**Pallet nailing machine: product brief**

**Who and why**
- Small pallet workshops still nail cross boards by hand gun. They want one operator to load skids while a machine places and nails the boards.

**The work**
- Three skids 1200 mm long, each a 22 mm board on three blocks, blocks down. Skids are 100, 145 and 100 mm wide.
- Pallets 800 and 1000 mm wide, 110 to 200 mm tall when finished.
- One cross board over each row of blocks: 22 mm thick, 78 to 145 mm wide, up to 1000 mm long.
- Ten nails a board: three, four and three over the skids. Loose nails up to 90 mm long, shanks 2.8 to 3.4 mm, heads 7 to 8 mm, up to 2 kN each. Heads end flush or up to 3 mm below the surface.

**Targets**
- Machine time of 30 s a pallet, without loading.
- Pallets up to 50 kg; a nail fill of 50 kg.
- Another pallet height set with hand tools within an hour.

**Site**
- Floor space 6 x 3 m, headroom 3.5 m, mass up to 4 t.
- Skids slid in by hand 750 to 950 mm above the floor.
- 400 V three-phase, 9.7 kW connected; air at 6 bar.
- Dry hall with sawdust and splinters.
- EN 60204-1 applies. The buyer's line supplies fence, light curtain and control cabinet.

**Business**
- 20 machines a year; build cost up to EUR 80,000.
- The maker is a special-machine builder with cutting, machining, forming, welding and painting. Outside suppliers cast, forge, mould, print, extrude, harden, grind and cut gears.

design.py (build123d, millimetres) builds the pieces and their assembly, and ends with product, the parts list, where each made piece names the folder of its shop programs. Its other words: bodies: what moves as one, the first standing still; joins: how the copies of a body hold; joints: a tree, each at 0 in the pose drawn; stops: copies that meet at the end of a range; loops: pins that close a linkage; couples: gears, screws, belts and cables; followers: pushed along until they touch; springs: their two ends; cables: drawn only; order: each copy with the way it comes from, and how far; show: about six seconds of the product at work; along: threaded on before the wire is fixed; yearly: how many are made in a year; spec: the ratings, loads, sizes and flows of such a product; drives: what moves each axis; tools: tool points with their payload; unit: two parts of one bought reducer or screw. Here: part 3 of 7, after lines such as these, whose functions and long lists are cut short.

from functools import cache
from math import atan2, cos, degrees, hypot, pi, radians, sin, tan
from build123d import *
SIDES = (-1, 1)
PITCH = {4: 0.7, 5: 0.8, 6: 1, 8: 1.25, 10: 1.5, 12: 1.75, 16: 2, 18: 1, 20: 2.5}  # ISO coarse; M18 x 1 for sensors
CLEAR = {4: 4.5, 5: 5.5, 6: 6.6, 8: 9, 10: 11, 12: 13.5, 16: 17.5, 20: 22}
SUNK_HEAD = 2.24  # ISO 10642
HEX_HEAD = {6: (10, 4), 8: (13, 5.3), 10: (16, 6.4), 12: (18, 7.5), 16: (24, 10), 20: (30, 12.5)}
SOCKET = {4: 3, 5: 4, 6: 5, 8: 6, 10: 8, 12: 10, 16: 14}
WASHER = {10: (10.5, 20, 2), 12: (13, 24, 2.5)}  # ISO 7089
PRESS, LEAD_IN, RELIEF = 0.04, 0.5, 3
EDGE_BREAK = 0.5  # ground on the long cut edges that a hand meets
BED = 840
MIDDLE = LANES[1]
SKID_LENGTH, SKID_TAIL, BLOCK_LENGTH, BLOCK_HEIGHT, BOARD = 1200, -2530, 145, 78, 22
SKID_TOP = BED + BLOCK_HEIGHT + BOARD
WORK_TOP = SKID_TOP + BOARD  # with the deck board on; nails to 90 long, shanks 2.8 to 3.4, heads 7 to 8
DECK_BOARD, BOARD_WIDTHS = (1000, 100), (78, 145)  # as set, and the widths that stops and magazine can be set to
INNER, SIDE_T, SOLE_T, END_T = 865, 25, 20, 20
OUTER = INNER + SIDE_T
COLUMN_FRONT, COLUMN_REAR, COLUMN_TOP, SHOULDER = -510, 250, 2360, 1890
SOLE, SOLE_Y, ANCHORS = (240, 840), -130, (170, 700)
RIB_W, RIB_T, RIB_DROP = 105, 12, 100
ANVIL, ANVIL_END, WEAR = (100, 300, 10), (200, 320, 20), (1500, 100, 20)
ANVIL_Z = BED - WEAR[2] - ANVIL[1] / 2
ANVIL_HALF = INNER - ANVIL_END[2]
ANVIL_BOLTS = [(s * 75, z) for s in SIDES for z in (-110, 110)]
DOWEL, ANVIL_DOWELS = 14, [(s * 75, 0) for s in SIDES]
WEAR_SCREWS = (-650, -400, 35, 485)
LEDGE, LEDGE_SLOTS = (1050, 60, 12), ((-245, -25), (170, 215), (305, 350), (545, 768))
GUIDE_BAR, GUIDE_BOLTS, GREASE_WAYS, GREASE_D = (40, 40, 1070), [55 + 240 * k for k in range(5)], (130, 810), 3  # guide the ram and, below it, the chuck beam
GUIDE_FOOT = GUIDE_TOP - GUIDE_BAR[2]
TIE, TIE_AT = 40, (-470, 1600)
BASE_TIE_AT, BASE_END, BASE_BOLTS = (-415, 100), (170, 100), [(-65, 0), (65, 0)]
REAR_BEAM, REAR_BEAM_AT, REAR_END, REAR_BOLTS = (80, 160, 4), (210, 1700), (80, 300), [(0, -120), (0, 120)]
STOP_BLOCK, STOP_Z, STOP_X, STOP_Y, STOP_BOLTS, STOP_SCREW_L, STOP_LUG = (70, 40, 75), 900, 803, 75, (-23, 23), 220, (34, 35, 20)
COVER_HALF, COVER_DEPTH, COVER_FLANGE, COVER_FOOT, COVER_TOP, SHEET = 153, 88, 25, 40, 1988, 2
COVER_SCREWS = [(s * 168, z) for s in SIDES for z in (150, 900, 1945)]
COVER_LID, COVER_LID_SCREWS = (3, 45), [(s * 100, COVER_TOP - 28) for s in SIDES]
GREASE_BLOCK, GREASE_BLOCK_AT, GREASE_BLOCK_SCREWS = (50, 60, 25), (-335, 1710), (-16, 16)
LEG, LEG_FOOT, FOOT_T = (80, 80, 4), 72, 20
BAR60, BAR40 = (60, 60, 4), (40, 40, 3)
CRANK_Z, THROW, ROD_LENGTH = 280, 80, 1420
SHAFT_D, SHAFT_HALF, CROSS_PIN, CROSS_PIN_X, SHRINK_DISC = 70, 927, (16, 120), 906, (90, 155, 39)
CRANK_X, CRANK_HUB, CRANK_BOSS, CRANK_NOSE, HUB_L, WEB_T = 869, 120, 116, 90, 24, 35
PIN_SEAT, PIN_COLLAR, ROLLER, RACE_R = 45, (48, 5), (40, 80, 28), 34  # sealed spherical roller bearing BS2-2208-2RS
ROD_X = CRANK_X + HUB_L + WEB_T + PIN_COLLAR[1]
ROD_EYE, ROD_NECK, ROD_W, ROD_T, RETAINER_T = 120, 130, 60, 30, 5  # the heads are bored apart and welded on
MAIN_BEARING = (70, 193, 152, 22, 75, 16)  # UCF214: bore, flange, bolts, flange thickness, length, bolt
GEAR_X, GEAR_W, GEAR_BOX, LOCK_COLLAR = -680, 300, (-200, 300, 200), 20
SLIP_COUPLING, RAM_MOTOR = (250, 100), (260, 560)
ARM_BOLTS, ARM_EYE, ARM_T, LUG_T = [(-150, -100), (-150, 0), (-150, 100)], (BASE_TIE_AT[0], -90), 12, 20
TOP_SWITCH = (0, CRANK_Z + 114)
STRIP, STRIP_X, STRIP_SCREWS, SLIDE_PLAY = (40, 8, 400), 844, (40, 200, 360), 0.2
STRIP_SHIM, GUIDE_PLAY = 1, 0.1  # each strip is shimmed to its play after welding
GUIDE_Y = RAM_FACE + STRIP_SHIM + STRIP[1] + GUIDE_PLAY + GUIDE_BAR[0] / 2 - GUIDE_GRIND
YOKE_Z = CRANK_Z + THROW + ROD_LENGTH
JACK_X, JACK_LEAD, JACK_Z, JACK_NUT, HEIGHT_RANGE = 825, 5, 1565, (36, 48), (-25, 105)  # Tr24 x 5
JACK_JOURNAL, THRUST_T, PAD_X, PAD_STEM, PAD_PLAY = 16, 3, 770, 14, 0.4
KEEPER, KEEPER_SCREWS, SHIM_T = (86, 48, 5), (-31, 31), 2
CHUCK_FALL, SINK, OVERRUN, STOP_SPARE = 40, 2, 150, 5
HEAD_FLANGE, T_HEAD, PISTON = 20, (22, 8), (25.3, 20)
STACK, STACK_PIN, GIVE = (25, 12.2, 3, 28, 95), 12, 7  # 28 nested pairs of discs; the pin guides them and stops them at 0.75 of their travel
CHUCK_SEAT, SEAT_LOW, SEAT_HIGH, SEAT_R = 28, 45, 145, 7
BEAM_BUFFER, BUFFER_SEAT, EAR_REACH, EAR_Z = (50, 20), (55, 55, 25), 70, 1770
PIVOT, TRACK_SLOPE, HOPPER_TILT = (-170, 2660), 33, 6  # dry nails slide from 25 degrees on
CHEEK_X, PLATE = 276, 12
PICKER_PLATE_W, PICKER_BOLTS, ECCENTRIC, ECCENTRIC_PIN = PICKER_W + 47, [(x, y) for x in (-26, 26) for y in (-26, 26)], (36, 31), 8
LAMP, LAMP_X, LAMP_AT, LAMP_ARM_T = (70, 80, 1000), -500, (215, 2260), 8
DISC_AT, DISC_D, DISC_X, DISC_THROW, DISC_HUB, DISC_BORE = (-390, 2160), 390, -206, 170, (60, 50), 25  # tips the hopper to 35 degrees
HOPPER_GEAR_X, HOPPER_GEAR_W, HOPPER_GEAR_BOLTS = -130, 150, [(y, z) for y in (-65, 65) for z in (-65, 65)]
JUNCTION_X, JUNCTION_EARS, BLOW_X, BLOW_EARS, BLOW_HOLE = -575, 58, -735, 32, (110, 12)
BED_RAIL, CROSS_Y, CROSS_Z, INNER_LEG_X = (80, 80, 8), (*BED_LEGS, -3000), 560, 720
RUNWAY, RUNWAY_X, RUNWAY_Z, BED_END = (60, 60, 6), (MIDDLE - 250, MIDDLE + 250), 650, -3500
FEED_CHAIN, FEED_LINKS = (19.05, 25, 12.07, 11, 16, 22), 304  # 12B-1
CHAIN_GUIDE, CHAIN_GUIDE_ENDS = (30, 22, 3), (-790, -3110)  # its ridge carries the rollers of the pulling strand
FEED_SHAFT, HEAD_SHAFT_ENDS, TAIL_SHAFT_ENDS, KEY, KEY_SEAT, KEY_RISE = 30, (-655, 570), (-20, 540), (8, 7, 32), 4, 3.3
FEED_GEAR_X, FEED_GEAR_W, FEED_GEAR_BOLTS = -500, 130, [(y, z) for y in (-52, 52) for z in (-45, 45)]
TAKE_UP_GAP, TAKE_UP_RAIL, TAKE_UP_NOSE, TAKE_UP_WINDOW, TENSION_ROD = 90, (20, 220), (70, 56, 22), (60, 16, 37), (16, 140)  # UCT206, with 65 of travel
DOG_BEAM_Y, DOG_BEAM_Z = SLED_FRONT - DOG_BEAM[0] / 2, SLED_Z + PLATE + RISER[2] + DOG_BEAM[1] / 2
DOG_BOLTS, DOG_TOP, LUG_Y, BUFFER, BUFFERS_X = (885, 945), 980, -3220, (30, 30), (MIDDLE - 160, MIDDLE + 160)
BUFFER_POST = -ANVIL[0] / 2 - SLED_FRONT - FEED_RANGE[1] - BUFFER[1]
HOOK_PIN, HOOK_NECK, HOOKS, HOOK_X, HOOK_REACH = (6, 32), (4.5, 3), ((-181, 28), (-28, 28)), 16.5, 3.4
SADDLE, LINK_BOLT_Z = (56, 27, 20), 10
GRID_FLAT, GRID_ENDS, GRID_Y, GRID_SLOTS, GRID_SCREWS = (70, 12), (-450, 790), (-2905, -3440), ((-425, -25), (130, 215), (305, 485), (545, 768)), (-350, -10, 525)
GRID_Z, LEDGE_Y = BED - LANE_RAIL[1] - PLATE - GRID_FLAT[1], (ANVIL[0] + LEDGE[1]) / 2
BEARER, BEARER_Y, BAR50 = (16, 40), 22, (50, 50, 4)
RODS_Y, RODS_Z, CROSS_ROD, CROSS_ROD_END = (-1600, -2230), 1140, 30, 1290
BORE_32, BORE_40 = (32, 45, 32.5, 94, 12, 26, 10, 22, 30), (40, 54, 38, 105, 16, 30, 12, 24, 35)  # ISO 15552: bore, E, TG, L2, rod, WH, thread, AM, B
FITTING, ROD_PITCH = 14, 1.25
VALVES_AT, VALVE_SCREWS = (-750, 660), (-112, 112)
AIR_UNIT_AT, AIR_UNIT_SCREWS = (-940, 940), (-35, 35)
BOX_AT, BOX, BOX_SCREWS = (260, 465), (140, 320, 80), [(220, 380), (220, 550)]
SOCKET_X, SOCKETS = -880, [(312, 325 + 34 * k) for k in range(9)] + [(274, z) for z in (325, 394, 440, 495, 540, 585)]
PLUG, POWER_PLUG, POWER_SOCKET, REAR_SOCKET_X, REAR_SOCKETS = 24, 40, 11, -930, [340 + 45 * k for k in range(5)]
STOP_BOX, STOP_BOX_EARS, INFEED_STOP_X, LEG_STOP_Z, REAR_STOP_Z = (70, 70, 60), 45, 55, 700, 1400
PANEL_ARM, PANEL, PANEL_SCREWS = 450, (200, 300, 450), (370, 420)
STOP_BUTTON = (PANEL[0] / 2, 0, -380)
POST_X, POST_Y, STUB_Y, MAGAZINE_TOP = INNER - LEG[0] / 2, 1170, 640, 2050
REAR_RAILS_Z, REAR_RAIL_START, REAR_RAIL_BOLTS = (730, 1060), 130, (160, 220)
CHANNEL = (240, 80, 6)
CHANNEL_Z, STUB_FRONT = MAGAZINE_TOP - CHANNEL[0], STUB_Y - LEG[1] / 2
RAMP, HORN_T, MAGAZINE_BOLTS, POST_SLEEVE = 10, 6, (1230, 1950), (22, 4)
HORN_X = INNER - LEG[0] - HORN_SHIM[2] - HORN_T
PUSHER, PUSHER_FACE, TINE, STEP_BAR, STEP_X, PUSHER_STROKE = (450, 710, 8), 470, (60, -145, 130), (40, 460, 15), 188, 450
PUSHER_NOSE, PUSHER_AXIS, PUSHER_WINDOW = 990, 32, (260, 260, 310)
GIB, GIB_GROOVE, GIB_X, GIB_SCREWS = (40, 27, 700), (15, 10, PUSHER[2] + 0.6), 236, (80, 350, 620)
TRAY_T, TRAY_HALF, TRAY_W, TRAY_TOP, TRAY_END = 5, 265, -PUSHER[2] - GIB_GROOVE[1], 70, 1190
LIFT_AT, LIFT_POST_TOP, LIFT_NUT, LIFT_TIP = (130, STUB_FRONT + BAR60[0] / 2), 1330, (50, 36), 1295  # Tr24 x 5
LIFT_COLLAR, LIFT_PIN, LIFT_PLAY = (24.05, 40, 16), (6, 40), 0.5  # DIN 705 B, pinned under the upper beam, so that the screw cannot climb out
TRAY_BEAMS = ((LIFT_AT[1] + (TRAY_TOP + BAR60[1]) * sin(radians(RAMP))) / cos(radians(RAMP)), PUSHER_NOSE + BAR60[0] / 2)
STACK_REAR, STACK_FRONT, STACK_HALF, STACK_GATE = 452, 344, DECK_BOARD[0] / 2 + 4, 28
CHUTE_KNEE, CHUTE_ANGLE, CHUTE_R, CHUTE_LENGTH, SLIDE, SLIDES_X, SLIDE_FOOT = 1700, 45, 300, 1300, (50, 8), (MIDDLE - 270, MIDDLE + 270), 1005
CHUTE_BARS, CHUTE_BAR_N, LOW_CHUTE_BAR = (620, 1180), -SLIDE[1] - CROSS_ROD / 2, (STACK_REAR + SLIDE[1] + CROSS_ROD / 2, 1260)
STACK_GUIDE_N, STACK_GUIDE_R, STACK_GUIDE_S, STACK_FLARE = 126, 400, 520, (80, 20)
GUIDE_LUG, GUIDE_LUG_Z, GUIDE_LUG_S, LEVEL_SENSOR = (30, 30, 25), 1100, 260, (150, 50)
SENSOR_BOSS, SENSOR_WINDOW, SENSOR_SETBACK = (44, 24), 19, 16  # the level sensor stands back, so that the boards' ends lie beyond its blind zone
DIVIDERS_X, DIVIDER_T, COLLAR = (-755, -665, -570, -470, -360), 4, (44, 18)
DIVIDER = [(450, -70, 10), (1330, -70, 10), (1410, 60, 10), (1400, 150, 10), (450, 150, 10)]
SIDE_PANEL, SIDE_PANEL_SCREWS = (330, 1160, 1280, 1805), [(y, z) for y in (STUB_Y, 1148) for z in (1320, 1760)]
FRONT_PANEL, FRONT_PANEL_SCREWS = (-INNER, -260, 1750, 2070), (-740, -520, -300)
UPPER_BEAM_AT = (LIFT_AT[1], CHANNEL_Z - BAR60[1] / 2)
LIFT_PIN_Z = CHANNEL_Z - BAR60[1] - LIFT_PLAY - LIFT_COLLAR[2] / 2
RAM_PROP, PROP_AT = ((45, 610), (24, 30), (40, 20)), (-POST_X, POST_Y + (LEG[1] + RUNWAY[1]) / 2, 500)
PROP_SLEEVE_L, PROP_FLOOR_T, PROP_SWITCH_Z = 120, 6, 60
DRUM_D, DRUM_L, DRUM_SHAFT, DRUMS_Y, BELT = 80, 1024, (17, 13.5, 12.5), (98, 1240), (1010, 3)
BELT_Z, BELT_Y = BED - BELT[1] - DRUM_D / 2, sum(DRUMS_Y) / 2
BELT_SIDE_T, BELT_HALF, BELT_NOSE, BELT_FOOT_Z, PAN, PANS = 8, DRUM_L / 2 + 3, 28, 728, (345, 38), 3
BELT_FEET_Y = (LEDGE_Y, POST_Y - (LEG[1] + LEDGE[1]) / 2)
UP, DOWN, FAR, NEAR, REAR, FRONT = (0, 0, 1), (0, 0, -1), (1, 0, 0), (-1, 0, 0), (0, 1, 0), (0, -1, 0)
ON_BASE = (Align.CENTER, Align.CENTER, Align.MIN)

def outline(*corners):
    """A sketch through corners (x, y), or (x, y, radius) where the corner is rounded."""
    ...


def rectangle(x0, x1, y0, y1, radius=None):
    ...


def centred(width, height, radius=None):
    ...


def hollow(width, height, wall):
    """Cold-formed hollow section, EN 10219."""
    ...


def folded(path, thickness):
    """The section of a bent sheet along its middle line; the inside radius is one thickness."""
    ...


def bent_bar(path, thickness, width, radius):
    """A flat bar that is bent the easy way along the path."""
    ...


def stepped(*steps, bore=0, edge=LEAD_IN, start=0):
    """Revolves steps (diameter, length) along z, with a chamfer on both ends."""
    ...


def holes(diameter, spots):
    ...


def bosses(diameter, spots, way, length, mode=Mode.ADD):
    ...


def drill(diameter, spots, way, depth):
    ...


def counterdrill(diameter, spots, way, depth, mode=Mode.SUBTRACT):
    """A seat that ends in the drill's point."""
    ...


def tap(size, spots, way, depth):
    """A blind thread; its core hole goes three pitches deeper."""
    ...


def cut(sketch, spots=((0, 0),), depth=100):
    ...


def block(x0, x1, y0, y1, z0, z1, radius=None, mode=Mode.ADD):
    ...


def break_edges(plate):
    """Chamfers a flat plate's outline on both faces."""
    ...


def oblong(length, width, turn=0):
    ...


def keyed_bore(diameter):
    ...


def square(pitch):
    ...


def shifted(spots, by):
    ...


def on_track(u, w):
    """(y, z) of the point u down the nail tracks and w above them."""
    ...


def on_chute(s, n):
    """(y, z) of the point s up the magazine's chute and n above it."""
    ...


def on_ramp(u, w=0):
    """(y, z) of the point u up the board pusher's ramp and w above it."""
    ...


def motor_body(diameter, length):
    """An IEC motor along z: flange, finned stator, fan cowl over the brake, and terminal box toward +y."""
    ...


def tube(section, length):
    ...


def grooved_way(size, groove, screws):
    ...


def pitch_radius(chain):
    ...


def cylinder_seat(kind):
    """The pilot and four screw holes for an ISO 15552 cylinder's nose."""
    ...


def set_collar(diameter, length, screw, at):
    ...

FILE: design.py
def make_prop_sleeve():
    with BuildPart() as sleeve:
        extrude(hollow(*RUNWAY), PROP_SLEEVE_L)
        drill(18, [(0, RUNWAY[1] / 2, PROP_SWITCH_Z)], FRONT, RUNWAY[2])
    return sleeve.part


def make_prop_floor():
    with BuildPart() as plate:
        extrude(centred(*RUNWAY[:2]), PROP_FLOOR_T)
        holes(20, [(0, 0)])  # lets sawdust fall through
    return plate.part


def make_stub_post():
    foot = REAR_RAILS_Z[1] + LEG[1] / 2
    with BuildPart() as post:
        extrude(hollow(*LEG), CHANNEL_Z - foot)
        drill(4, [(LEG[0] / 2, 0, z - foot) for _, z in SIDE_PANEL_SCREWS[:2]], NEAR, LEG[2])
    return post.part


def make_magazine_rail():
    start = POST_Y - LEG[1] / 2
    with BuildPart() as rail:
        extrude(hollow(*LEG), start - REAR_RAIL_START)
        drill(CLEAR[12], [(LEG[0] / 2, 0, start - y) for y in REAR_RAIL_BOLTS], NEAR, LEG[2])
        drill(25, [(-LEG[0] / 2, 0, start - y) for y in REAR_RAIL_BOLTS], FAR, LEG[2])  # lets the screw and its driver in
    return rail.part


def make_outfeed_member():
    return tube(LEG, 2 * POST_X - LEG[0])


def make_tray_beam():
    return tube(BAR60, 2 * HORN_X)


def make_upper_beam():
    with BuildPart() as beam:
        extrude(hollow(*BAR60), POST_X - LEG[0] / 2, both=True)
        drill(4, [(-BAR60[0] / 2, 0, x) for x in FRONT_PANEL_SCREWS], FAR, BAR60[2])
        for s in SIDES:
            drill(25, [(0, s * BAR60[1] / 2, LIFT_AT[0])], (0, -s, 0), BAR60[2])
    return beam.part


def make_magazine_channel():
    width, height, wall = CHANNEL
    half = [(width / 2, 0), (width / 2, height), (width / 2 - wall, height), (width / 2 - wall, wall)]
    with BuildPart() as channel:
        extrude(outline(*half, *[(-x, y) for x, y in reversed(half)]), POST_Y - STUB_Y)
    return channel.part


CHUTE_BAR_SPOTS = [*(on_chute(s, CHUTE_BAR_N) for s in CHUTE_BARS), LOW_CHUTE_BAR]


def make_chute_horn():
    (y0, z0), (y1, z1), (y2, z2) = CHUTE_BAR_SPOTS
    near, far, low, (down, up) = POST_Y - 50, POST_Y + 50, MAGAZINE_BOLTS[0] - 125, HEIGHT_RANGE
    with BuildPart() as plate:
        extrude(outline((y2 - 35, z2 + 35, 20), (y2 - 35, z2 - 35, 20), (600, low, 20), (far, low, 10), (far, 2250, 100), (y1 + 50, z1, 20), (y1, z1 + 50, 20), (y0 - 50, z0, 20), (y0 - 20, z0 - 42, 20),
                        (near, 2000, 60), (near, z2 + 35, 60)), HORN_T)
        break_edges(plate)
        holes(CLEAR[12], CHUTE_BAR_SPOTS)
        cut(oblong(up - down + CLEAR[12], CLEAR[12], 90), [(POST_Y, z - (up + down) / 2) for z in MAGAZINE_BOLTS])
    return plate.part


LIFT_POST_FOOT = on_ramp(TRAY_BEAMS[0], TRAY_TOP + BAR60[1])[1]


def make_lift_post():
    with BuildPart() as post:
        extrude(Pos(0, 0, -BAR50[1]) * hollow(*BAR50), LIFT_POST_TOP - LIFT_POST_FOOT + BAR50[1])
        split(bisect_by=Plane.XY.rotated((RAMP, 0, 0)))
    return post.part


def make_chute_bar():
    with BuildPart() as bar:
        Cylinder(CROSS_ROD / 2, 2 * HORN_X)
        for s in SIDES:
            tap(12, [(0, 0, s * HORN_X)], (0, 0, -s), 28)
    return bar.part


def make_divider():
    with BuildPart() as plate:
        extrude(outline(*DIVIDER), DIVIDER_T)
        break_edges(plate)
        holes(CROSS_ROD + 1, [(s, CHUTE_BAR_N) for s in CHUTE_BARS])
    return plate.part


def make_divider_collar():
    return set_collar(*COLLAR, 8, COLLAR[1] / 2)


def round_the_knee(y, foot, n, s):
    """From its foot, the middle line of a bar that rises at y and goes on up the chute at n, as far as s."""
    knee = (y - STACK_REAR + n * sin(radians(CHUTE_ANGLE))) / cos(radians(CHUTE_ANGLE))
    return shifted([(y, foot), on_chute(knee, n), on_chute(s, n)], (-y, -foot))


STACK_GUIDE_Y, STACK_GUIDE_FOOT = STACK_FRONT - SLIDE[1] / 2, SKID_TOP + STACK_FRONT * tan(radians(RAMP)) + STACK_GATE
SLIDE_PATH = round_the_knee(STACK_REAR + SLIDE[1] / 2, SLIDE_FOOT, -SLIDE[1] / 2, CHUTE_LENGTH)
STACK_GUIDE_PATH = round_the_knee(STACK_GUIDE_Y, STACK_GUIDE_FOOT, STACK_GUIDE_N + SLIDE[1] / 2, STACK_GUIDE_S)
STACK_GUIDE_PATH += shifted([(STACK_FLARE[0] * cos(radians(CHUTE_ANGLE + STACK_FLARE[1])), STACK_FLARE[0] * sin(radians(CHUTE_ANGLE + STACK_FLARE[1])))], STACK_GUIDE_PATH[-1])
GUIDE_LUG_SPOTS = [(STACK_FRONT - SLIDE[1] - GUIDE_LUG[0] / 2, GUIDE_LUG_Z), on_chute(GUIDE_LUG_S, STACK_GUIDE_N + SLIDE[1] + GUIDE_LUG[1] / 2)]


def make_board_slide():
    return bent_bar(SLIDE_PATH, SLIDE[1], SLIDE[0], CHUTE_R)


def make_stack_guide():
    return bent_bar(STACK_GUIDE_PATH, SLIDE[1], SLIDE[0], STACK_GUIDE_R)


def make_guide_lug():
    with BuildPart() as lug:
        extrude(centred(*GUIDE_LUG[:2]), GUIDE_LUG[2])
        holes(10, [(0, 0)])
    return lug.part


def make_stack_plate():
    """A divider that goes on down the stack; its slots take the guide to the boards' width."""
    chute_part = [(*on_chute(s, n), radius) for s, n, radius in [(77, -5, 40), (330, -5, 20), *DIVIDER, (300, 200, 20), (0, 200, 20)]]
    narrow, wide = (DECK_BOARD[1] - width for width in BOARD_WIDTHS)
    slant = radians(RAMP)
    with BuildPart() as plate:
        extrude(outline((510, SLIDE_FOOT, 10), *chute_part, (295, 1800, 20), (295, 1250, 20), (255, 1200, 20), (255, SLIDE_FOOT, 10)), DIVIDER_T)
        break_edges(plate)
        holes(CROSS_ROD + 1, CHUTE_BAR_SPOTS)
        cut(oblong(narrow - wide + CLEAR[10], CLEAR[10], RAMP), shifted(GUIDE_LUG_SPOTS, ((narrow + wide) / 2 * cos(slant), (narrow + wide) / 2 * sin(slant))))
        holes(SENSOR_WINDOW, [on_chute(*LEVEL_SENSOR)])
    return plate.part


def make_sensor_boss():
    with BuildPart() as boss:
        stepped(SENSOR_BOSS, bore=18, edge=1)
    return boss.part


TRAY_PATH = [(s * (TRAY_HALF - TRAY_T / 2), w) for s, w in ((-1, TRAY_TOP), (-1, TRAY_W - TRAY_T / 2), (1, TRAY_W - TRAY_T / 2), (1, TRAY_TOP))]


def make_magazine_tray():
    with BuildPart() as tray:
        extrude(folded(TRAY_PATH, TRAY_T), GIB[2], UP)
        chamfer(tray.edges().filter_by(Axis.Z).group_by(Axis.Y)[-1], EDGE_BREAK)
        drill(6, [(s * GIB_X, TRAY_W, u) for s in SIDES for u in GIB_SCREWS], FRONT, TRAY_T)
        extrude(Plane((0, TRAY_W, GIB[2] / 2), x_dir=FAR, z_dir=FRONT) * centred(2 * GIB_X - 130, GIB[2] - 160, 30), TRAY_T, mode=Mode.SUBTRACT)  # lets splinters fall through
    return tray.part


def make_pusher_gib():
    return grooved_way(GIB, GIB_GROOVE, GIB_SCREWS)


def make_board_pusher():
    (width, length, thickness), (tine, tip, root) = PUSHER, TINE
    half = [(width / 2 - tine, root, 15), (width / 2 - tine, tip, 10), (width / 2, tip, 10), (width / 2, length, 6)]
    with BuildPart() as plate:
        extrude(outline(*half, *[(-x, y, r) for x, y, r in reversed(half)]), -thickness)
        cut(centred(*PUSHER_WINDOW[:2], 30), [(0, PUSHER_WINDOW[2])])
    return plate.part


def make_step_bar():
    with BuildPart() as bar:
        extrude(centred(*STEP_BAR[:2]), STEP_BAR[2])
    return bar.part


def make_pusher_lug():
    with BuildPart() as lug:
        extrude(outline((-35, -PUSHER_AXIS), (35, -PUSHER_AXIS), (25, 22, 8), (-25, 22, 8)), PLATE)
        holes(CLEAR[12], [(0, 0)])
    return lug.part


def make_pusher_bracket():
    with BuildPart() as plate:
        extrude(rectangle(-45, 45, 4 - PUSHER_AXIS, TRAY_TOP + BAR60[1] - 10 - PUSHER_AXIS, 3), 10)
        cylinder_seat(BORE_40)
    return plate.part


def make_side_panel():
    with BuildPart() as panel:
        extrude(Pos(-STUB_Y, -CHANNEL_Z) * rectangle(*SIDE_PANEL, 10), 3)
        break_edges(panel)
        holes(CLEAR[4], shifted(SIDE_PANEL_SCREWS, (-STUB_Y, -CHANNEL_Z)))
    return panel.part


FRONT_PANEL_PATH = [(0, FRONT_PANEL[2] - UPPER_BEAM_AT[1]), (0, FRONT_PANEL[3] - UPPER_BEAM_AT[1]), (30, FRONT_PANEL[3] - UPPER_BEAM_AT[1])]


def make_front_panel():
    with BuildPart() as panel:
        extrude(folded(FRONT_PANEL_PATH, SHEET), FRONT_PANEL[1] - FRONT_PANEL[0], UP)
        drill(CLEAR[4], [(SHEET / 2, 0, x - FRONT_PANEL[0]) for x in FRONT_PANEL_SCREWS], NEAR, SHEET)
    return panel.part


# Outfeed belt

BELT_REACH = DRUMS_Y[1] - BELT_Y
PAN_PATH = [(s * (PAN[0] - SHEET) / 2, z) for s, z in ((-1, -PAN[1]), (-1, -SHEET / 2), (1, -SHEET / 2), (1, -PAN[1]))]


def make_belt_side():
    half, gap = BELT_REACH + BELT_NOSE, DRUM_SHAFT[1] + SLIDE_PLAY
    with BuildPart() as plate:
        extrude(rectangle(-half, half, BELT_FOOT_Z + PLATE - BELT_Z, DRUM_D / 2, 4), BELT_SIDE_T / 2, both=True)
        cut(rectangle(-gap / 2, gap / 2, -DRUM_SHAFT[0] / 2, DRUM_D), [(s * BELT_REACH, 0) for s in SIDES])
        break_edges(plate)
        for s in SIDES:
            drill(5, [(s * half, 0, 0)], (-s, 0, 0), BELT_NOSE)
    return plate.part


def make_belt_pan():
    with BuildPart() as pan:
        extrude(folded(PAN_PATH, SHEET), BELT_HALF, both=True)
    return pan.part


# Bought parts

def hexagon(across, z0, z1, mode=Mode.ADD):
    with BuildSketch(Plane.XY.offset(z0)) as sketch:
        RegularPolygon(across / 2, 6, major_radius=False)
    extrude(sketch.sketch, z1 - z0, mode=mode)


def make_screw(standard, size, length):
    with BuildPart() as screw:
        revolve(Plane.XZ * outline((0, -length), (size / 2 - 0.6, -length), (size / 2, 0.6 - length), (size / 2, 0), (0, 0)), Axis.Z)
        if standard == "ISO4017":
            hexagon(HEX_HEAD[size][0], 0, HEX_HEAD[size][1])
        elif standard == "ISO4762":
            Cylinder({5: 8.5, 6: 10, 8: 13, 10: 16, 12: 18, 16: 24}[size] / 2, size, align=ON_BASE)
            hexagon(SOCKET[size], 0.45 * size, size, Mode.SUBTRACT)
        elif standard == "ISO7380":
            revolve(Plane.XZ * outline((0, 0), (0.875 * size, 0), (0.875 * size, 0.15 * size), (0.4 * size, 0.55 * size), (0, 0.55 * size)), Axis.Z)
            hexagon(SOCKET[size] - 1, 0.15 * size, size, Mode.SUBTRACT)
        elif standard == "ISO10642":
            revolve(Plane.XZ * outline((0, -SUNK_HEAD * size / 2), (SUNK_HEAD * size / 2, 0), (0, 0)), Axis.Z)
            hexagon(0.6 * size, -0.4 * size, 0, Mode.SUBTRACT)
        else:
            hexagon(size / 2, -0.4 * min(size, length), 0, Mode.SUBTRACT)
    return screw.part


def make_nut(size, height=None):
    with BuildPart() as nut:
        hexagon(HEX_HEAD[size][0], 0, height or size / 2)
        Hole(size / 2)
    return nut.part


def make_ring(bore, outside, width):
    with BuildPart() as ring:
        Cylinder(outside / 2, width, align=ON_BASE)
        Hole(bore / 2)
    return ring.part


def make_shim(length, screws):
    with BuildPart() as shim:
        extrude(rectangle(-STRIP[0] / 2, STRIP[0] / 2, 0, length), STRIP_SHIM)
        holes(CLEAR[6], [(0, z) for z in screws])
    return shim.part


def make_grease_nipple():
    with BuildPart() as nipple:
        stepped((6, 5.5), (4.5, 6), (6.5, 4), start=-5.5)
        hexagon(7, 0, 3)
    return nipple.part


def make_rod_bearing_inner_ring():
    with BuildPart() as ring:
        add(make_ring(*ROLLER))
        with Locations((0, 0, ROLLER[2] / 2)):
            Sphere(RACE_R, mode=Mode.INTERSECT)
    return ring.part


def make_rod_bearing_outer_ring():
    with BuildPart() as ring:
        add(make_ring(*ROLLER))
        with Locations((0, 0, ROLLER[2] / 2)):
            Sphere(RACE_R + 0.03, mode=Mode.SUBTRACT)
    return ring.part


def make_dowel(diameter, length):
    with BuildPart() as pin:
        stepped((diameter, length), edge=diameter / 10)
    return pin.part


def make_key(width, height, length):
    with BuildPart() as key:
        extrude(oblong(length, width), -height)
    return key.part


def make_shoulder_screw():
    with BuildPart() as screw:
        stepped((12, 18), (16, 16), (24, 11), start=-18)
        hexagon(8, 20, 27, Mode.SUBTRACT)
    return screw.part


def make_driver_bolt():
    with BuildPart() as bolt:
        extrude(centred(T_HEAD[0], T_HEAD[0], 2), T_HEAD[1])
        extrude(centred(13.7, 13.7), -6)
        stepped((12, 23), start=-23)
    return bolt.part


def make_flange_housing(bore, flange, bolts, thickness, length, bolt):
    with BuildPart() as housing:
        extrude(centred(flange, flange, (flange - bolts) / 2), thickness)
        stepped((0.8 * flange, 0.7 * length), edge=3)
        holes(1.5 * bore + 0.1, [(0, 0)])
        holes(CLEAR[bolt], square(bolts))
    return housing.part


def make_bearing_insert(bore, length, screw):
    with BuildPart() as insert:
        stepped((1.5 * bore, length - 2), bore=bore, start=2)
        drill(screw, [(0, 0, length - screw)], REAR, bore)
    return insert.part


def make_take_up_housing():
    (reach, height, hole), (far, length, width) = TAKE_UP_NOSE, TAKE_UP_WINDOW
    with BuildPart() as housing:
        block(-42, 42, -51, 51, -14, 14, 6)
        block(-reach, 0, -height / 2, height / 2, -14, 14, 6)
        for low, high in ((-60, 0.2 - TAKE_UP_GAP / 2), (TAKE_UP_GAP / 2 - 0.2, 60)):
            block(-50, 50, low, high, -PLATE / 2 - 0.2, PLATE / 2 + 0.2, mode=Mode.SUBTRACT)
        holes(1.5 * FEED_SHAFT + 0.1, [(0, 0)])
        cut(rectangle(-far, length - far, -width / 2, width / 2))
        drill(hole, [(-reach, 0, 0)], FAR, reach - far)
    return housing.part


def make_rod(size, length):
    with BuildPart() as rod:
        stepped((size, length), edge=1, start=-length)
    return rod.part


def make_chain_guide():
    (width, height, ridge), length = CHAIN_GUIDE, CHAIN_GUIDE_ENDS[0] - CHAIN_GUIDE_ENDS[1]
    half = [(width / 2, 0), (width / 2, height), (FEED_CHAIN[3] / 2, height), (FEED_CHAIN[3] / 2, height + ridge)]
    with BuildPart() as guide:
        extrude(outline(*half, *[(-x, y) for x, y in reversed(half)]), length)
        spots = [(0, height + ridge, CHAIN_GUIDE_ENDS[0] - y) for y in CROSS_Y]
        drill(CLEAR[5], spots, FRONT, height + ridge)
        drill(10, spots, FRONT, ridge + 6)
    return guide.part

def make_hook_pin():
    size, length = HOOK_PIN
    shank = PLATE / 2 + HOOK_X - HOOK_NECK[1] / 2
    with BuildPart() as pin:
        stepped((size, shank), HOOK_NECK, (size, length - shank - HOOK_NECK[1]))
    return pin.part


def make_drum_shell():
    with BuildPart() as shell:
        stepped((DRUM_D, DRUM_L), bore=DRUM_SHAFT[0] + 0.1, edge=1, start=-DRUM_L / 2)
    return shell.part


def make_drum_shaft():
    size, flats, end = DRUM_SHAFT
    with BuildPart() as shaft:
        Cylinder(size / 2, DRUM_L + 2 * end)
        with Locations(*[(s * (flats + size) / 2, 0, t * (BELT_HALF + end / 2)) for s in SIDES for t in SIDES]):
            Box(size, size, end, mode=Mode.SUBTRACT)
    return shaft.part


def make_outfeed_belt():
    with BuildPart() as belt:
        for diameter, mode in ((DRUM_D + 2 * BELT[1], Mode.ADD), (DRUM_D, Mode.SUBTRACT)):
            extrude(oblong(2 * BELT_REACH + diameter, diameter), BELT[0] / 2, both=True, mode=mode)
    return belt.part


def make_lift_screw():
    with BuildPart() as screw:
        stepped((24, CHANNEL_Z + THRUST_T - LIFT_TIP), (40, 8), start=LIFT_TIP - CHANNEL_Z - THRUST_T)
        hexagon(19, 8, 20)
        drill(LIFT_PIN[0] - 0.02, [(LIFT_PIN[1] / 2, 0, LIFT_PIN_Z - CHANNEL_Z - THRUST_T)], NEAR, LIFT_PIN[1])
    return screw.part


def make_lift_collar():
    bore, outside, width = LIFT_COLLAR
    with BuildPart() as collar:
        stepped((outside, width), bore=bore, edge=1, start=-width / 2)
        drill(LIFT_PIN[0] - 0.02, [(outside / 2, 0, 0)], NEAR, outside)
    return collar.part


def make_ram_prop():
    with BuildPart() as prop:
        stepped(*RAM_PROP)
    return prop.part


def make_lift_nut():
    with BuildPart() as nut:
        extrude(centred(LIFT_NUT[0], LIFT_NUT[0], 2), LIFT_NUT[1])
        Hole(12.05)
    return nut.part


def make_ram_gear_shaft():
    seat = SHRINK_DISC[2] + 4
    with BuildPart() as sleeve:
        stepped((SHRINK_DISC[0], seat), (1.5 * SHAFT_D, GEAR_W - 1), bore=SHAFT_D + 0.02, start=-seat)
        stepped((SHRINK_DISC[0] - 2, seat), bore=SHAFT_D - PRESS, start=-seat)  # as the shrink disc draws it in
    return sleeve.part


def make_shrink_disc():
    with BuildPart() as disc:
        stepped(SHRINK_DISC[1:], bore=SHRINK_DISC[0] - PRESS, edge=2)
        with BuildSketch(), PolarLocations(57, 10):
            RegularPolygon(HEX_HEAD[8][0] / 2, 6, major_radius=False)
        extrude(amount=-HEX_HEAD[8][1])
    return disc.part


def make_feed_gear_shaft():
    with BuildPart() as sleeve:
        stepped((1.5 * FEED_SHAFT, FEED_GEAR_W + LOCK_COLLAR - 1), start=-LOCK_COLLAR)
        keyed_bore(FEED_SHAFT + 0.02)
        drill(6, [(0, 0, -LOCK_COLLAR / 2)], REAR, FEED_SHAFT)
    return sleeve.part


def make_height_nut():
    with BuildPart() as nut:
        counterdrill(JACK_NUT[0] - 0.05, [(0, 0, 0)], UP, JACK_NUT[1], Mode.ADD)
        Hole(12.05)
    return nut.part


def make_ram_gearmotor():
    front, rear, half = GEAR_BOX
    with BuildPart() as unit:
        block(front, rear, -half, half, 0, GEAR_W, 60)
        bosses(SLIP_COUPLING[0], [(rear, -30, GEAR_W / 2)], FAR, SLIP_COUPLING[1])
        add(Plane((rear + SLIP_COUPLING[1], -30, GEAR_W / 2), x_dir=DOWN, z_dir=FAR) * motor_body(*RAM_MOTOR))
        bosses(70, [(rear + SLIP_COUPLING[1] + RAM_MOTOR[1], -30, GEAR_W / 2)], FAR, 60)  # encoder
        holes(1.5 * SHAFT_D + 0.1, [(0, 0)])
        drill(16, [(y, z, GEAR_W) for y, z in ARM_BOLTS], DOWN, 32)
    return unit.part


def make_feed_gearmotor():
    with BuildPart() as unit:
        block(-90, 90, -105, 95, 0, FEED_GEAR_W, 25)
        add(Plane((0, -105, FEED_GEAR_W / 2), x_dir=DOWN, z_dir=FRONT) * motor_body(170, 320))
        bosses(58, [(0, -425, FEED_GEAR_W / 2)], FRONT, 40)  # encoder
        holes(1.5 * FEED_SHAFT + 0.1, [(0, 0)])
        drill(10, [(y, z, FEED_GEAR_W) for y, z in FEED_GEAR_BOLTS], DOWN, 24)
    return unit.part


def make_hopper_gearmotor():
    with BuildPart() as unit:
        block(-95, 95, -110, 105, 0, HOPPER_GEAR_W, 30)
        extrude(Plane((0, -100, HOPPER_GEAR_W / 2), x_dir=FAR, z_dir=FRONT) * centred(140, 130, 25), 130)
        add(Plane((0, -230, HOPPER_GEAR_W / 2), x_dir=UP, z_dir=FRONT) * motor_body(145, 300))
        drill(35.1, [(0, 0, 0)], UP, 100)
        drill(10, [(y, z, HOPPER_GEAR_W) for y, z in HOPPER_GEAR_BOLTS], DOWN, 24)
    return unit.part


def make_hopper_gear_shaft():
    seat = PLATE + DISC_HUB[1]
    with BuildPart() as shaft:
        stepped((DISC_BORE - 0.05, seat - 1), (35, HOPPER_GEAR_X - DISC_X - seat + 100), start=1)
        block(0.03 - KEY[0] / 2, KEY[0] / 2 - 0.03, -15.5, 0, 10, 50)
        drill(12, [(0, 0, 0)], UP, 28)
    return shaft.part


def make_picker_gearmotor():
    with BuildPart() as unit:
        block(-40, 40, -40, 58, 0, 60, 10)
        add(Plane((40, 28, 46), x_dir=UP, z_dir=FAR) * Rot(0, 0, 180) * motor_body(90, 170))
        drill(11.1, [(0, 0, 0)], UP, 45)
        drill(6, [(x, y, 0) for x, y in PICKER_BOLTS], UP, 14)
    return unit.part


def make_picker_gear_shaft():
    with BuildPart() as shaft:
        stepped((11, 71), start=-26)
    return shaft.part


def make_sprocket(chain, bore, length, screw):
    _, teeth, roller, tooth, plate, width = chain
    radius = pitch_radius(chain)
    with BuildPart() as sprocket:
        with BuildSketch():
            Circle(radius + plate / 4)
            with PolarLocations(radius, teeth):
                Circle(roller / 2 + 0.1, mode=Mode.SUBTRACT)
        extrude(amount=tooth / 2, both=True)
        Cylinder(radius - plate / 2, width)
        bosses(2 * bore, [(0, 0, 0)], UP, length - width / 2)
        if bore == FEED_SHAFT:
            keyed_bore(bore + 0.02)
        else:
            holes(bore + 0.02, [(0, 0)])
        drill(screw, [(0, 0, length - width / 2 - 0.8 * screw)], REAR, bore + 1)
    return sprocket.part


def make_chain(chain, centres):
    _, _, _, tooth, plate, width = chain
    radius = pitch_radius(chain)
    with BuildPart() as band:
        for r, across, mode in ((radius + plate / 2, width, Mode.ADD), (radius - plate / 2, width, Mode.SUBTRACT), (radius + plate / 4 + 0.1, tooth + 0.6, Mode.SUBTRACT)):
            extrude(oblong(centres + 2 * r, 2 * r), across / 2, both=True, mode=mode)
    return band.part


def make_attachment_link():
    length, width, height = SADDLE
    with BuildPart() as link:
        block(-length / 2, length / 2, -FEED_CHAIN[4], height, -width / 2, width / 2, 4)
        block(-length, length, -2 * height, 0.2, -FEED_CHAIN[5] / 2 - 0.1, FEED_CHAIN[5] / 2 + 0.1, mode=Mode.SUBTRACT)
        block(-length, length, -height, 2 * height, -width, PLATE / 2, mode=Mode.SUBTRACT)
        holes(CLEAR[6], [(s * FEED_CHAIN[0], LINK_BOLT_Z) for s in SIDES])
    return link.part


def make_height_screw():
    with BuildPart() as screw:
        stepped((JACK_JOURNAL, 48), (32, 5), (24, 242), (19, 100 - SHIM_T), (JACK_JOURNAL, 26 + SHIM_T))
        block(-5.5, 5.5, -5.5, 5.5, 420, 445)  # square for the spanner
    return screw.part


def make_disc_springs():
    outside, bore, thickness, count, length = STACK
    step = length / count
    dish = step - thickness
    outer = [(outside / 2 - inset, k * step + rise) for k in range(0, count, 2) for inset, rise in ((0, 0.01), (0, thickness), (4, step), (0, step + dish))][:-2]
    with BuildPart() as stack:
        revolve(Plane.XZ * outline((bore / 2, dish), (outside / 2, 0), *outer[1:], (bore / 2, length)), Axis.Z)
    return stack.part


def air_port(kind, stroke, port):
    """The mouth of a cylinder's front (0) or rear (1) fitting."""
    return -kind[1] / 2 - FITTING, 0, -FITTING - port * (kind[3] + stroke - 2 * FITTING)


def end_switch(kind, stroke, end):
    """The back of a cylinder's front (0) or rear (1) magnetic switch."""
    return -(kind[1] - 3) / 2 - 4, 9, -48 - end * (kind[3] + stroke - 96)


def make_air_cylinder(kind, stroke):
    bore, size, screws, base, rod, _, _, _, pilot = kind
    length = base + stroke
    with BuildPart() as barrel:
        extrude(centred(size - 3, size - 3, 9), -length)
        for z in (0, 28 - length):
            extrude(Pos(0, 0, z) * centred(size, size, 5), -28)
        bosses(pilot, [(0, 0, 0)], UP, 16)
        bosses(FITTING, [air_port(kind, stroke, port) for port in (0, 1)], FAR, FITTING)  # push-in fittings with flow controls
        with Locations(*[end_switch(kind, stroke, end) for end in (0, 1)]):
            Box(5, 6, 25, align=(Align.MIN, Align.CENTER, Align.CENTER))
        drill(bore, [(0, 0, -30)], DOWN, stroke + 25)
        drill(rod + 0.1, [(0, 0, 16)], DOWN, 50)
        drill(6, [(x, y, 0) for x, y in square(screws)], DOWN, 16)
    return barrel.part


def make_piston_rod(kind, stroke, extension=0):
    bore, _, _, _, rod, reach, thread, thread_length, _ = kind
    with BuildPart() as piston:
        stepped((bore - 0.1, 25), (rod, 30 + stroke + reach + extension), (thread, thread_length), start=-55 - stroke)
    return piston.part


def make_levelling_foot():
    with BuildPart() as foot:
        revolve(Plane.XZ * outline((0, 0), (40, 0), (40, 8), (14, 22), (8, 22), (8, 110), (0, 110)), Axis.Z)
        hexagon(24, 22, 32)
    return foot.part


def make_stop_screw():
    with BuildPart() as screw:
        stepped((16, STOP_SCREW_L), (23, 15), start=-STOP_SCREW_L - 15)
        hexagon(24, -15, -5)
    return screw.part


def make_buffer():
    with BuildPart() as buffer:
        stepped((8, 12), BUFFER, start=-12)
    return buffer.part


def make_beam_buffer():
    with BuildPart() as buffer:
        stepped((10, BUFFER_SEAT[2]), BEAM_BUFFER, start=-BUFFER_SEAT[2])
    return buffer.part


def make_buffer_post():
    with BuildPart() as post:
        Cylinder(BUFFER[0] / 2, BUFFER_POST, align=ON_BASE)
        tap(8, [(0, 0, BUFFER_POST)], DOWN, 16)
    return post.part


def make_proximity_switch():
    with BuildPart() as switch:
        stepped((18, 58), (14, 8))
    return switch.part


def make_switch_nut():
    with BuildPart() as nut:
        hexagon(24, 0, 4)
        Hole(9)
    return nut.part


def make_junction_box():
    with BuildPart() as box:
        block(-45, 45, -35, 35, 0, 105, 6)
        block(-JUNCTION_EARS - 8, JUNCTION_EARS + 8, -12, 12, 0, 4, 4)
        holes(CLEAR[5], [(s * JUNCTION_EARS, 0) for s in SIDES])
    return box.part


def make_blow_valve():
    with BuildPart() as valve:
        block(-22, 22, -18, 18, 0, 30, 3)
        block(-18, 18, -15, 15, 30, 65, 5)
        block(-BLOW_EARS - 7, BLOW_EARS + 7, -10, 10, 0, 4, 4)
        holes(CLEAR[5], [(s * BLOW_EARS, 0) for s in SIDES])
    return valve.part


def make_lamp():
    with BuildPart() as lamp:
        extrude(centred(*LAMP[:2], 12), LAMP[2])
        for z, way in ((0, UP), (LAMP[2], DOWN)):
            drill(6, [(s * 18, 0, z) for s in SIDES], way, 14)
    return lamp.part


def make_air_service_unit():
    with BuildPart() as unit:
        block(-48, 48, -30, 55, 0, 4, 4)
        block(-50, 50, -30, 30, 4, 75, 6)
        bosses(46, [(x, -30, 42) for x in (-25, 25)], FRONT, 130)  # filter and oiler bowls
        bosses(16, [(-25, -160, 42)], FRONT, 50)
        bosses(36, [(0, 30, 50)], REAR, 30)
        bosses(42, [(0, 0, 75)], UP, 18)  # gauge
        holes(CLEAR[6], [(x, 45) for x in AIR_UNIT_SCREWS])
    return unit.part


def make_valve_bank():
    with BuildPart() as bank:
        block(-122, 122, -25, 25, 0, 4, 4)
        block(-100, 100, -55, 25, 4, 50, 4)
        with Locations((0, -5, 50)), GridLocations(24, 1, 8, 1):
            Box(21, 110, 28, align=ON_BASE)
        holes(CLEAR[6], [(y, 0) for y in VALVE_SCREWS])
    return bank.part


def make_terminal_box():
    with BuildPart() as box:
        extrude(centred(*BOX[:2], 8), 12 - BOX[2])
        extrude(Pos(0, 0, 12 - BOX[2]) * centred(BOX[0] + 4, BOX[1] + 4, 10), -12)
        for k, (y, z) in enumerate(SOCKETS):  # keyed multipole plugs
            bosses(POWER_PLUG if k == POWER_SOCKET else PLUG, [(y - BOX_AT[0], z - BOX_AT[1], 0)], UP, SOCKET_X + OUTER)
        bosses(PLUG, [(BOX[0] / 2, z - BOX_AT[1], REAR_SOCKET_X + OUTER) for z in REAR_SOCKETS], FAR, SOCKET_X + OUTER)
        drill(8, [(y - BOX_AT[0], z - BOX_AT[1], 0) for y, z in BOX_SCREWS], DOWN, 16)
    return box.part


def make_earth_lug():
    with BuildPart() as lug:
        block(-8, 26, -8, 8, 0, 2, 5)
        block(12, 26, -4, 4, 2, 8)
        Hole(4.2)
    return lug.part


def make_isolator():
    with BuildPart() as handle:
        extrude(centred(66, 66, 6), 8)
        bosses(50, [(0, 0, 8)], UP, 10)
        block(-7, 7, -34, 34, 18, 38, 4)
    return handle.part


def make_operator_panel():
    with BuildPart() as panel:
        extrude(centred(*PANEL[:2], 15), -PANEL[2])
        block(PANEL[0] / 2 - 3, PANEL[0], -115, 115, -230, -50, mode=Mode.SUBTRACT)  # touch screen
        bosses(28, [(PANEL[0] / 2, y, -290) for y in (-90, -30, 30, 90)], FAR, 10)
        drill(8, [(x - sum(PANEL_SCREWS) / 2, 0, 0) for x in PANEL_SCREWS], DOWN, 20)
        drill(22, [STOP_BUTTON], NEAR, 24)
        drill(9, [STOP_BUTTON], NEAR, PANEL[0])
    return panel.part


def make_stop_button():
    with BuildPart() as button:
        stepped((22, 20), (30, 16), (40, 14), edge=2, start=-20)
    return button.part


def make_stop_box():
    with BuildPart() as box:
        extrude(centred(*STOP_BOX[:2], 8), STOP_BOX[2])
        block(-STOP_BOX_EARS - 8, STOP_BOX_EARS + 8, -10, 10, 0, 4, 4)
        holes(CLEAR[5], [(s * STOP_BOX_EARS, 0) for s in SIDES])
        drill(22, [(0, 0, STOP_BOX[2])], DOWN, 24)
    return box.part


def make_grease_block():
    with BuildPart() as distributor:
        extrude(centred(*GREASE_BLOCK[:2], 3), GREASE_BLOCK[2])
        bosses(7, [(0, -15, GREASE_BLOCK[2])], UP, 12)  # nipple
        holes(CLEAR[5], [(y, 0) for y in GREASE_BLOCK_SCREWS])
    return distributor.part


def make_skid(width):
    with BuildPart() as skid:
        with Locations((0, SKID_LENGTH / 2)), GridLocations(1, (SKID_LENGTH - BLOCK_LENGTH) / 2, 1, 3):
            Box(width, BLOCK_LENGTH, BLOCK_HEIGHT, align=ON_BASE)
        block(-width / 2, width / 2, 0, SKID_LENGTH, BLOCK_HEIGHT, BLOCK_HEIGHT + BOARD)
    return skid.part


# Places. Where a piece stands on both sides, the near (-x) copy comes first.

HALF_TURN = Rot(0, 0, 180)


def side(x, y=0, z=0):
    """A piece sketched in the side view: its x along the bed, its y up, its z to the far side."""
    return Location(Plane((x, y, z), x_dir=REAR, z_dir=FAR))


def other_side(x, y=0, z=0):
    return Location(Plane((x, y, z), x_dir=FRONT, z_dir=NEAR))


def front(x, y, z):
    """A piece sketched in the front view: its x across, its y up, its z toward the infeed."""
    return Location(Plane((x, y, z), x_dir=FAR, z_dir=FRONT))


def back(x, y, z):
    return Location(Plane((x, y, z), x_dir=NEAR, z_dir=REAR))


def aim(way, *spots):
    return [Location(Plane(spot, z_dir=way)) for spot in spots]


def both(x, thickness, y=0, z=0):
    return [side(-x - thickness, y, z), side(x, y, z)]


def outward(x, spots):
    return [other_side(-x, *spot) for spot in spots] + [side(x, *spot) for spot in spots]


def inward(x, spots):
    return [side(-x, *spot) for spot in spots] + [other_side(x, *spot) for spot in spots]


def turned(*places):
    return [HALF_TURN * place for place in places] + list(places)


def on(hosts, way, *spots):
    """Places given in the coordinates of each of the hosts."""
    return [host * place for host in hosts for place in aim(way, *spots)]


def face(spots, z):
    return [(*spot, z) for spot in spots]


def along_track(x, u, w=0):
    return Pos(x, *on_track(u, w)) * Rot(-TRACK_SLOPE, 0, 0)


def across_track(x, u, w=0):
    return along_track(x, u, w) * Rot(90, 0, 0)


def chute(x):
    return side(x, STACK_REAR, CHUTE_KNEE) * Rot(0, 0, CHUTE_ANGLE)


def along_ramp(x, u, w=0):
    return Pos(x, *on_ramp(u, w)) * Rot(RAMP, 0, 0)


def across_ramp(x, u, w=0):
    return along_ramp(x, u, w) * Rot(90, 0, 0)


def hopper(x):
    return side(x, *PIVOT) * Rot(0, 0, HOPPER_TILT)


S235, S355, C45, CRMO, FREE = "mild steel S235", "structural steel S355", "steel C45", "alloy steel 42CrMo4", "free-cutting steel 11SMnPb30"
WEAR_STEEL, O1, BRONZE, ALUMINIUM, ACETAL, DC01 = "wear steel 450 HB", "tool steel O1", "phosphor bronze", "aluminium 6061-T6", "acetal (POM)", "steel DC01"
GREY, BLUE, ORANGE, RED, DARK = "#a8a7a0 paint", "#1d3770 paint", "#e4561c paint", "#c23216 paint", "#3b3a3c paint"
MOTOR_GREY, GREEN, BRIGHT, BLACKENED, ZINC = "#6f7677 paint", "#2fa873 plastic", "steel", "blackened steel", "zinc steel"
AT, PIECES, SIZES = {}, {}, {}


def made(name, material, finish, places, **words):
    AT[name] = places
    PIECES[name] = {"folder": name.lower().replace(" ", "_").replace("-", "_"), "material": material, "finish": finish, **words}


def bought(name, article, places, sizes=(), **words):
    AT[name], SIZES[name] = places, sizes
    PIECES[name] = {"bought": article, **words}


def screws(name, standard, size, length, places):
    bought(name, f"{standard} M{size}x{length}", places, (standard, size, length))


def washers(name, size, places):
    bought(name, f"ISO7089 M{size}", places, WASHER[size])


def thread(male, size, spots, way, length, pitch=None):
    return [{"male": male, "d": size, "pitch": pitch or PITCH[size], "from": list(spot), "to": list(Vector(spot) + Vector(way) * length)} for spot in spots]


def air_cylinder(name, kind, stroke, places, extension=0):
    article, grams = f"air cylinder ISO 15552 {kind[0]} x {stroke}, cushioned, 10 bar, with two end switches 24 V", kind[0] * (13 + 0.06 * stroke)
    bought(f"{name} cylinder", article, places, (kind, stroke), finish="aluminium", grams=round(grams), threads=thread(False, 6, face(square(kind[2]), 0), DOWN, 16))
    bought(f"{name} piston rod", article, places, (kind, stroke, extension), finish="chrome", grams=round(grams / 2),
           threads=thread(True, kind[6], [(0, 0, kind[5] + extension)], UP, kind[7], ROD_PITCH))


# Portal
made("Side plate", S355, GREY, both(INNER, SIDE_T), threads=thread(False, 18, [(*TOP_SWITCH, 0)], UP, SIDE_T))
made("Sole plate", S235, GREY, [Pos(s * OUTER, SOLE_Y, 0) for s in SIDES])
made("Column rib", S235, GREY, [front(-OUTER, COLUMN_FRONT + RIB_T, 0)])
made("Anvil", S355, GREY, [side(0, 0, ANVIL_Z)])
made("Anvil end", S235, GREY, both(ANVIL_HALF, ANVIL_END[2], 0, ANVIL_Z))
made("Anvil ledge", S235, GREY, [Pos(MIDDLE, -LEDGE_Y, GRID_Z)] + [Pos(MIDDLE, y, BELT_FOOT_Z - LEDGE[2]) for y in BELT_FEET_Y])  # the third is on the outfeed member
made("Wear plate", WEAR_STEEL, BRIGHT, [Pos(0, 0, BED - WEAR[2])])
made("Ram guide", C45, BRIGHT, [view(x * (INNER - GUIDE_BAR[1] / 2), s * GUIDE_Y, GUIDE_FOOT) for x in SIDES for s, view in zip(SIDES, (other_side, side))])
made("Tie bar", S235, GREY, [side(0, *TIE_AT)])
made("Base tie", S235, GREY, [side(0, *BASE_TIE_AT)])
made("Base tie end", S235, GREY, inward(INNER, [BASE_TIE_AT]))
made("Torque lug", S235, GREY, [side(GEAR_X + GEAR_W - LUG_T, ARM_EYE[0], CRANK_Z + ARM_EYE[1])])
made("Rear beam", S235, GREY, [side(0, *REAR_BEAM_AT)])
made("Rear beam end", S235, GREY, inward(INNER, [REAR_BEAM_AT]))
made("Gusset", S235, GREY, [view(s * (INNER - END_T), REAR_BEAM_AT[0] + 24, REAR_BEAM_AT[1] + REAR_BEAM[1] / 2) for s, view in zip(SIDES, (back, front))])
made("Stop block", S235, GREY, outward(INNER, [(STOP_Y, STOP_Z)]), threads=thread(False, 16, [(0, STOP_BLOCK[1] / 2, STOP_X - INNER)], FRONT, STOP_BLOCK[1]))
made("Side cover", DC01, GREY, turned(Pos(OUTER + SHEET / 2, 0, COVER_FOOT)))
made("Cover lid", DC01, GREY, turned(front(OUTER + SHEET / 2, 0, COVER_TOP)))
made("Buffer post", S235, GREY, [view(x, y, DOG_BEAM_Z) for view, y in ((back, GRID_Y[0] + BEARER_Y + BEARER[0] / 2), (front, -ANVIL[0] / 2)) for x in BUFFERS_X])
screws("Anvil bolt", "ISO4017", 16, 45, outward(OUTER, shifted(ANVIL_BOLTS, (0, ANVIL_Z))))
bought("Anvil dowel", f"ISO2338 {DOWEL}x40", inward(OUTER, shifted(ANVIL_DOWELS, (0, ANVIL_Z))), (DOWEL, 40))
screws("Wear plate screw", "ISO10642", 10, 30, [Pos(x, 0, BED) for x in WEAR_SCREWS])
screws("Ram guide bolt", "ISO4017", 12, 50, outward(OUTER, [(s * GUIDE_Y, GUIDE_FOOT + z) for s in SIDES for z in GUIDE_BOLTS]))
screws("Tie bolt", "ISO4017", 12, 50, outward(OUTER, [TIE_AT]))
screws("Base tie bolt", "ISO4017", 12, 45, outward(OUTER, shifted(BASE_BOLTS, BASE_TIE_AT)))
screws("Rear beam bolt", "ISO4017", 16, 45, [other_side(-OUTER, *spot) for spot in shifted(REAR_BOLTS, REAR_BEAM_AT)])
screws("Stop block bolt", "ISO4017", 10, 45, outward(OUTER, [(STOP_Y + y, STOP_Z) for y in STOP_BOLTS]))
bought("Stop screw", f"stop screw M16 x {STOP_SCREW_L} with polyurethane pad", [Pos(s * STOP_X, STOP_Y, WORK_TOP + SEAT_LOW - STOP_SPARE) for s in SIDES], finish=BLACKENED, material=C45,
       threads=thread(True, 16, [(0, 0, -15)], DOWN, STOP_SCREW_L))
bought("Stop screw nut", "ISO4035 M16", [Pos(s * STOP_X, STOP_Y, STOP_Z + STOP_BLOCK[1] / 2) for s in SIDES], (16,))
screws("Cover screw", "ISO7380", 6, 12, outward(OUTER + SHEET, COVER_SCREWS))
screws("Cover lid screw", "ISO7380", 5, 8, outward(OUTER + SHEET + COVER_DEPTH, COVER_LID_SCREWS))
bought("Grease block", "grease distributor block with nipple", [other_side(INNER, *GREASE_BLOCK_AT)], finish=ZINC, grams=450)
screws("Grease block screw", "ISO4762", 5, 35, on(AT["Grease block"], UP, *[(y, 0, GREASE_BLOCK[2]) for y in GREASE_BLOCK_SCREWS]))
bought("Grease nipple", "grease nipple DIN 71412 A M6", on(AT["Ram guide"], FAR, *[(GUIDE_BAR[0] / 2, z, 0) for z in GREASE_WAYS]), finish=ZINC, material=FREE,
       threads=thread(True, 6, [(0, 0, 0)], DOWN, 5.5))

# Ram drive
RAM_DRIVE = "helical-bevel gear motor 400 V 7.5 kW, 25:1, 58 rpm, hollow shaft 70, with monitored slip coupling 1800 N m, brake, thermal protector and encoder"
ROD_EYES = [(0, CRANK_Z + THROW), (0, YOKE_Z)]
made("Crankshaft", CRMO, BRIGHT, [side(0, 0, CRANK_Z)])
made("Crank", C45, BLACKENED, outward(CRANK_X, [(0, CRANK_Z)]))
made("Crank pin", CRMO, BRIGHT, outward(CRANK_X + HUB_L, ROD_EYES[:1]))
made("Connecting rod", S355, BLUE, outward(ROD_X + ROLLER[2] - ROD_T, ROD_EYES[:1]))
made("Rod head", S355, BLUE, [rod * Pos(0, y) * Rot(0, 0, turn) for rod in AT["Connecting rod"] for y, turn in ((0, 0), (ROD_LENGTH, 180))])
made("Retainer", S235, ZINC, outward(ROD_X + ROLLER[2], ROD_EYES))
made("Torque arm", S355, GREY, [side(GEAR_X + GEAR_W, 0, CRANK_Z)])
bought("Ram gearmotor", RAM_DRIVE, [side(GEAR_X, 0, CRANK_Z)], finish=MOTOR_GREY, grams=220000, threads=thread(False, 16, face(ARM_BOLTS, GEAR_W), DOWN, 32))
bought("Ram gear shaft", RAM_DRIVE, AT["Ram gearmotor"], finish=BRIGHT, grams=15000)
bought("Shrink disc", "shrink disc clamp 90 x 155 x 39, 6000 N m", [side(GEAR_X - SHRINK_DISC[2] - 3, 0, CRANK_Z)], finish=BLACKENED, grams=3300)
bought("Main bearing housing", "flange bearing UCF214, sealed", inward(INNER, [(0, CRANK_Z)]), MAIN_BEARING, finish=MOTOR_GREY, grams=4200)
bought("Main bearing insert", "flange bearing UCF214, sealed", AT["Main bearing housing"], (SHAFT_D, MAIN_BEARING[4], 10), finish=BRIGHT, grams=2100,
       threads=thread(False, 10, [(0, SHAFT_D / 2, MAIN_BEARING[4] - 10)], REAR, 17))
bought("Rod bearing inner ring", "spherical roller bearing BS2-2208-2RS, sealed, 40 x 80 x 28", outward(ROD_X, ROD_EYES), finish=BRIGHT, grams=300)
bought("Rod bearing outer ring", "spherical roller bearing BS2-2208-2RS, sealed, 40 x 80 x 28", outward(ROD_X, ROD_EYES), finish=BRIGHT, grams=270)
bought("Cross pin", f"ISO2338 {CROSS_PIN[0]}x{CROSS_PIN[1]}", [front(s * CROSS_PIN_X, CROSS_PIN[1] / 2, CRANK_Z) for s in SIDES], CROSS_PIN)
screws("Main bearing set screw", "ISO4026", 10, 16, on(AT["Main bearing insert"], REAR, (0, SHAFT_D / 2 + 16, MAIN_BEARING[4] - 10)))
screws("Main bearing bolt", "ISO4762", 16, 45, on(AT["Main bearing housing"], UP, *face(square(MAIN_BEARING[2]), MAIN_BEARING[3])))
screws("Retainer bolt", "ISO4017", 12, 25, on(AT["Retainer"], UP, (0, 0, RETAINER_T)))
screws("Torque arm bolt", "ISO4017", 16, 40, on(AT["Torque arm"], UP, *face(ARM_BOLTS, ARM_T)))
screws("Torque lug bolt", "ISO4017", 20, 35, on(AT["Torque arm"], UP, (*ARM_EYE, ARM_T)))

# Ram
LEAD_SCREW = "trapezoidal lead screw Tr24 x 5 with machined ends and bronze nut"
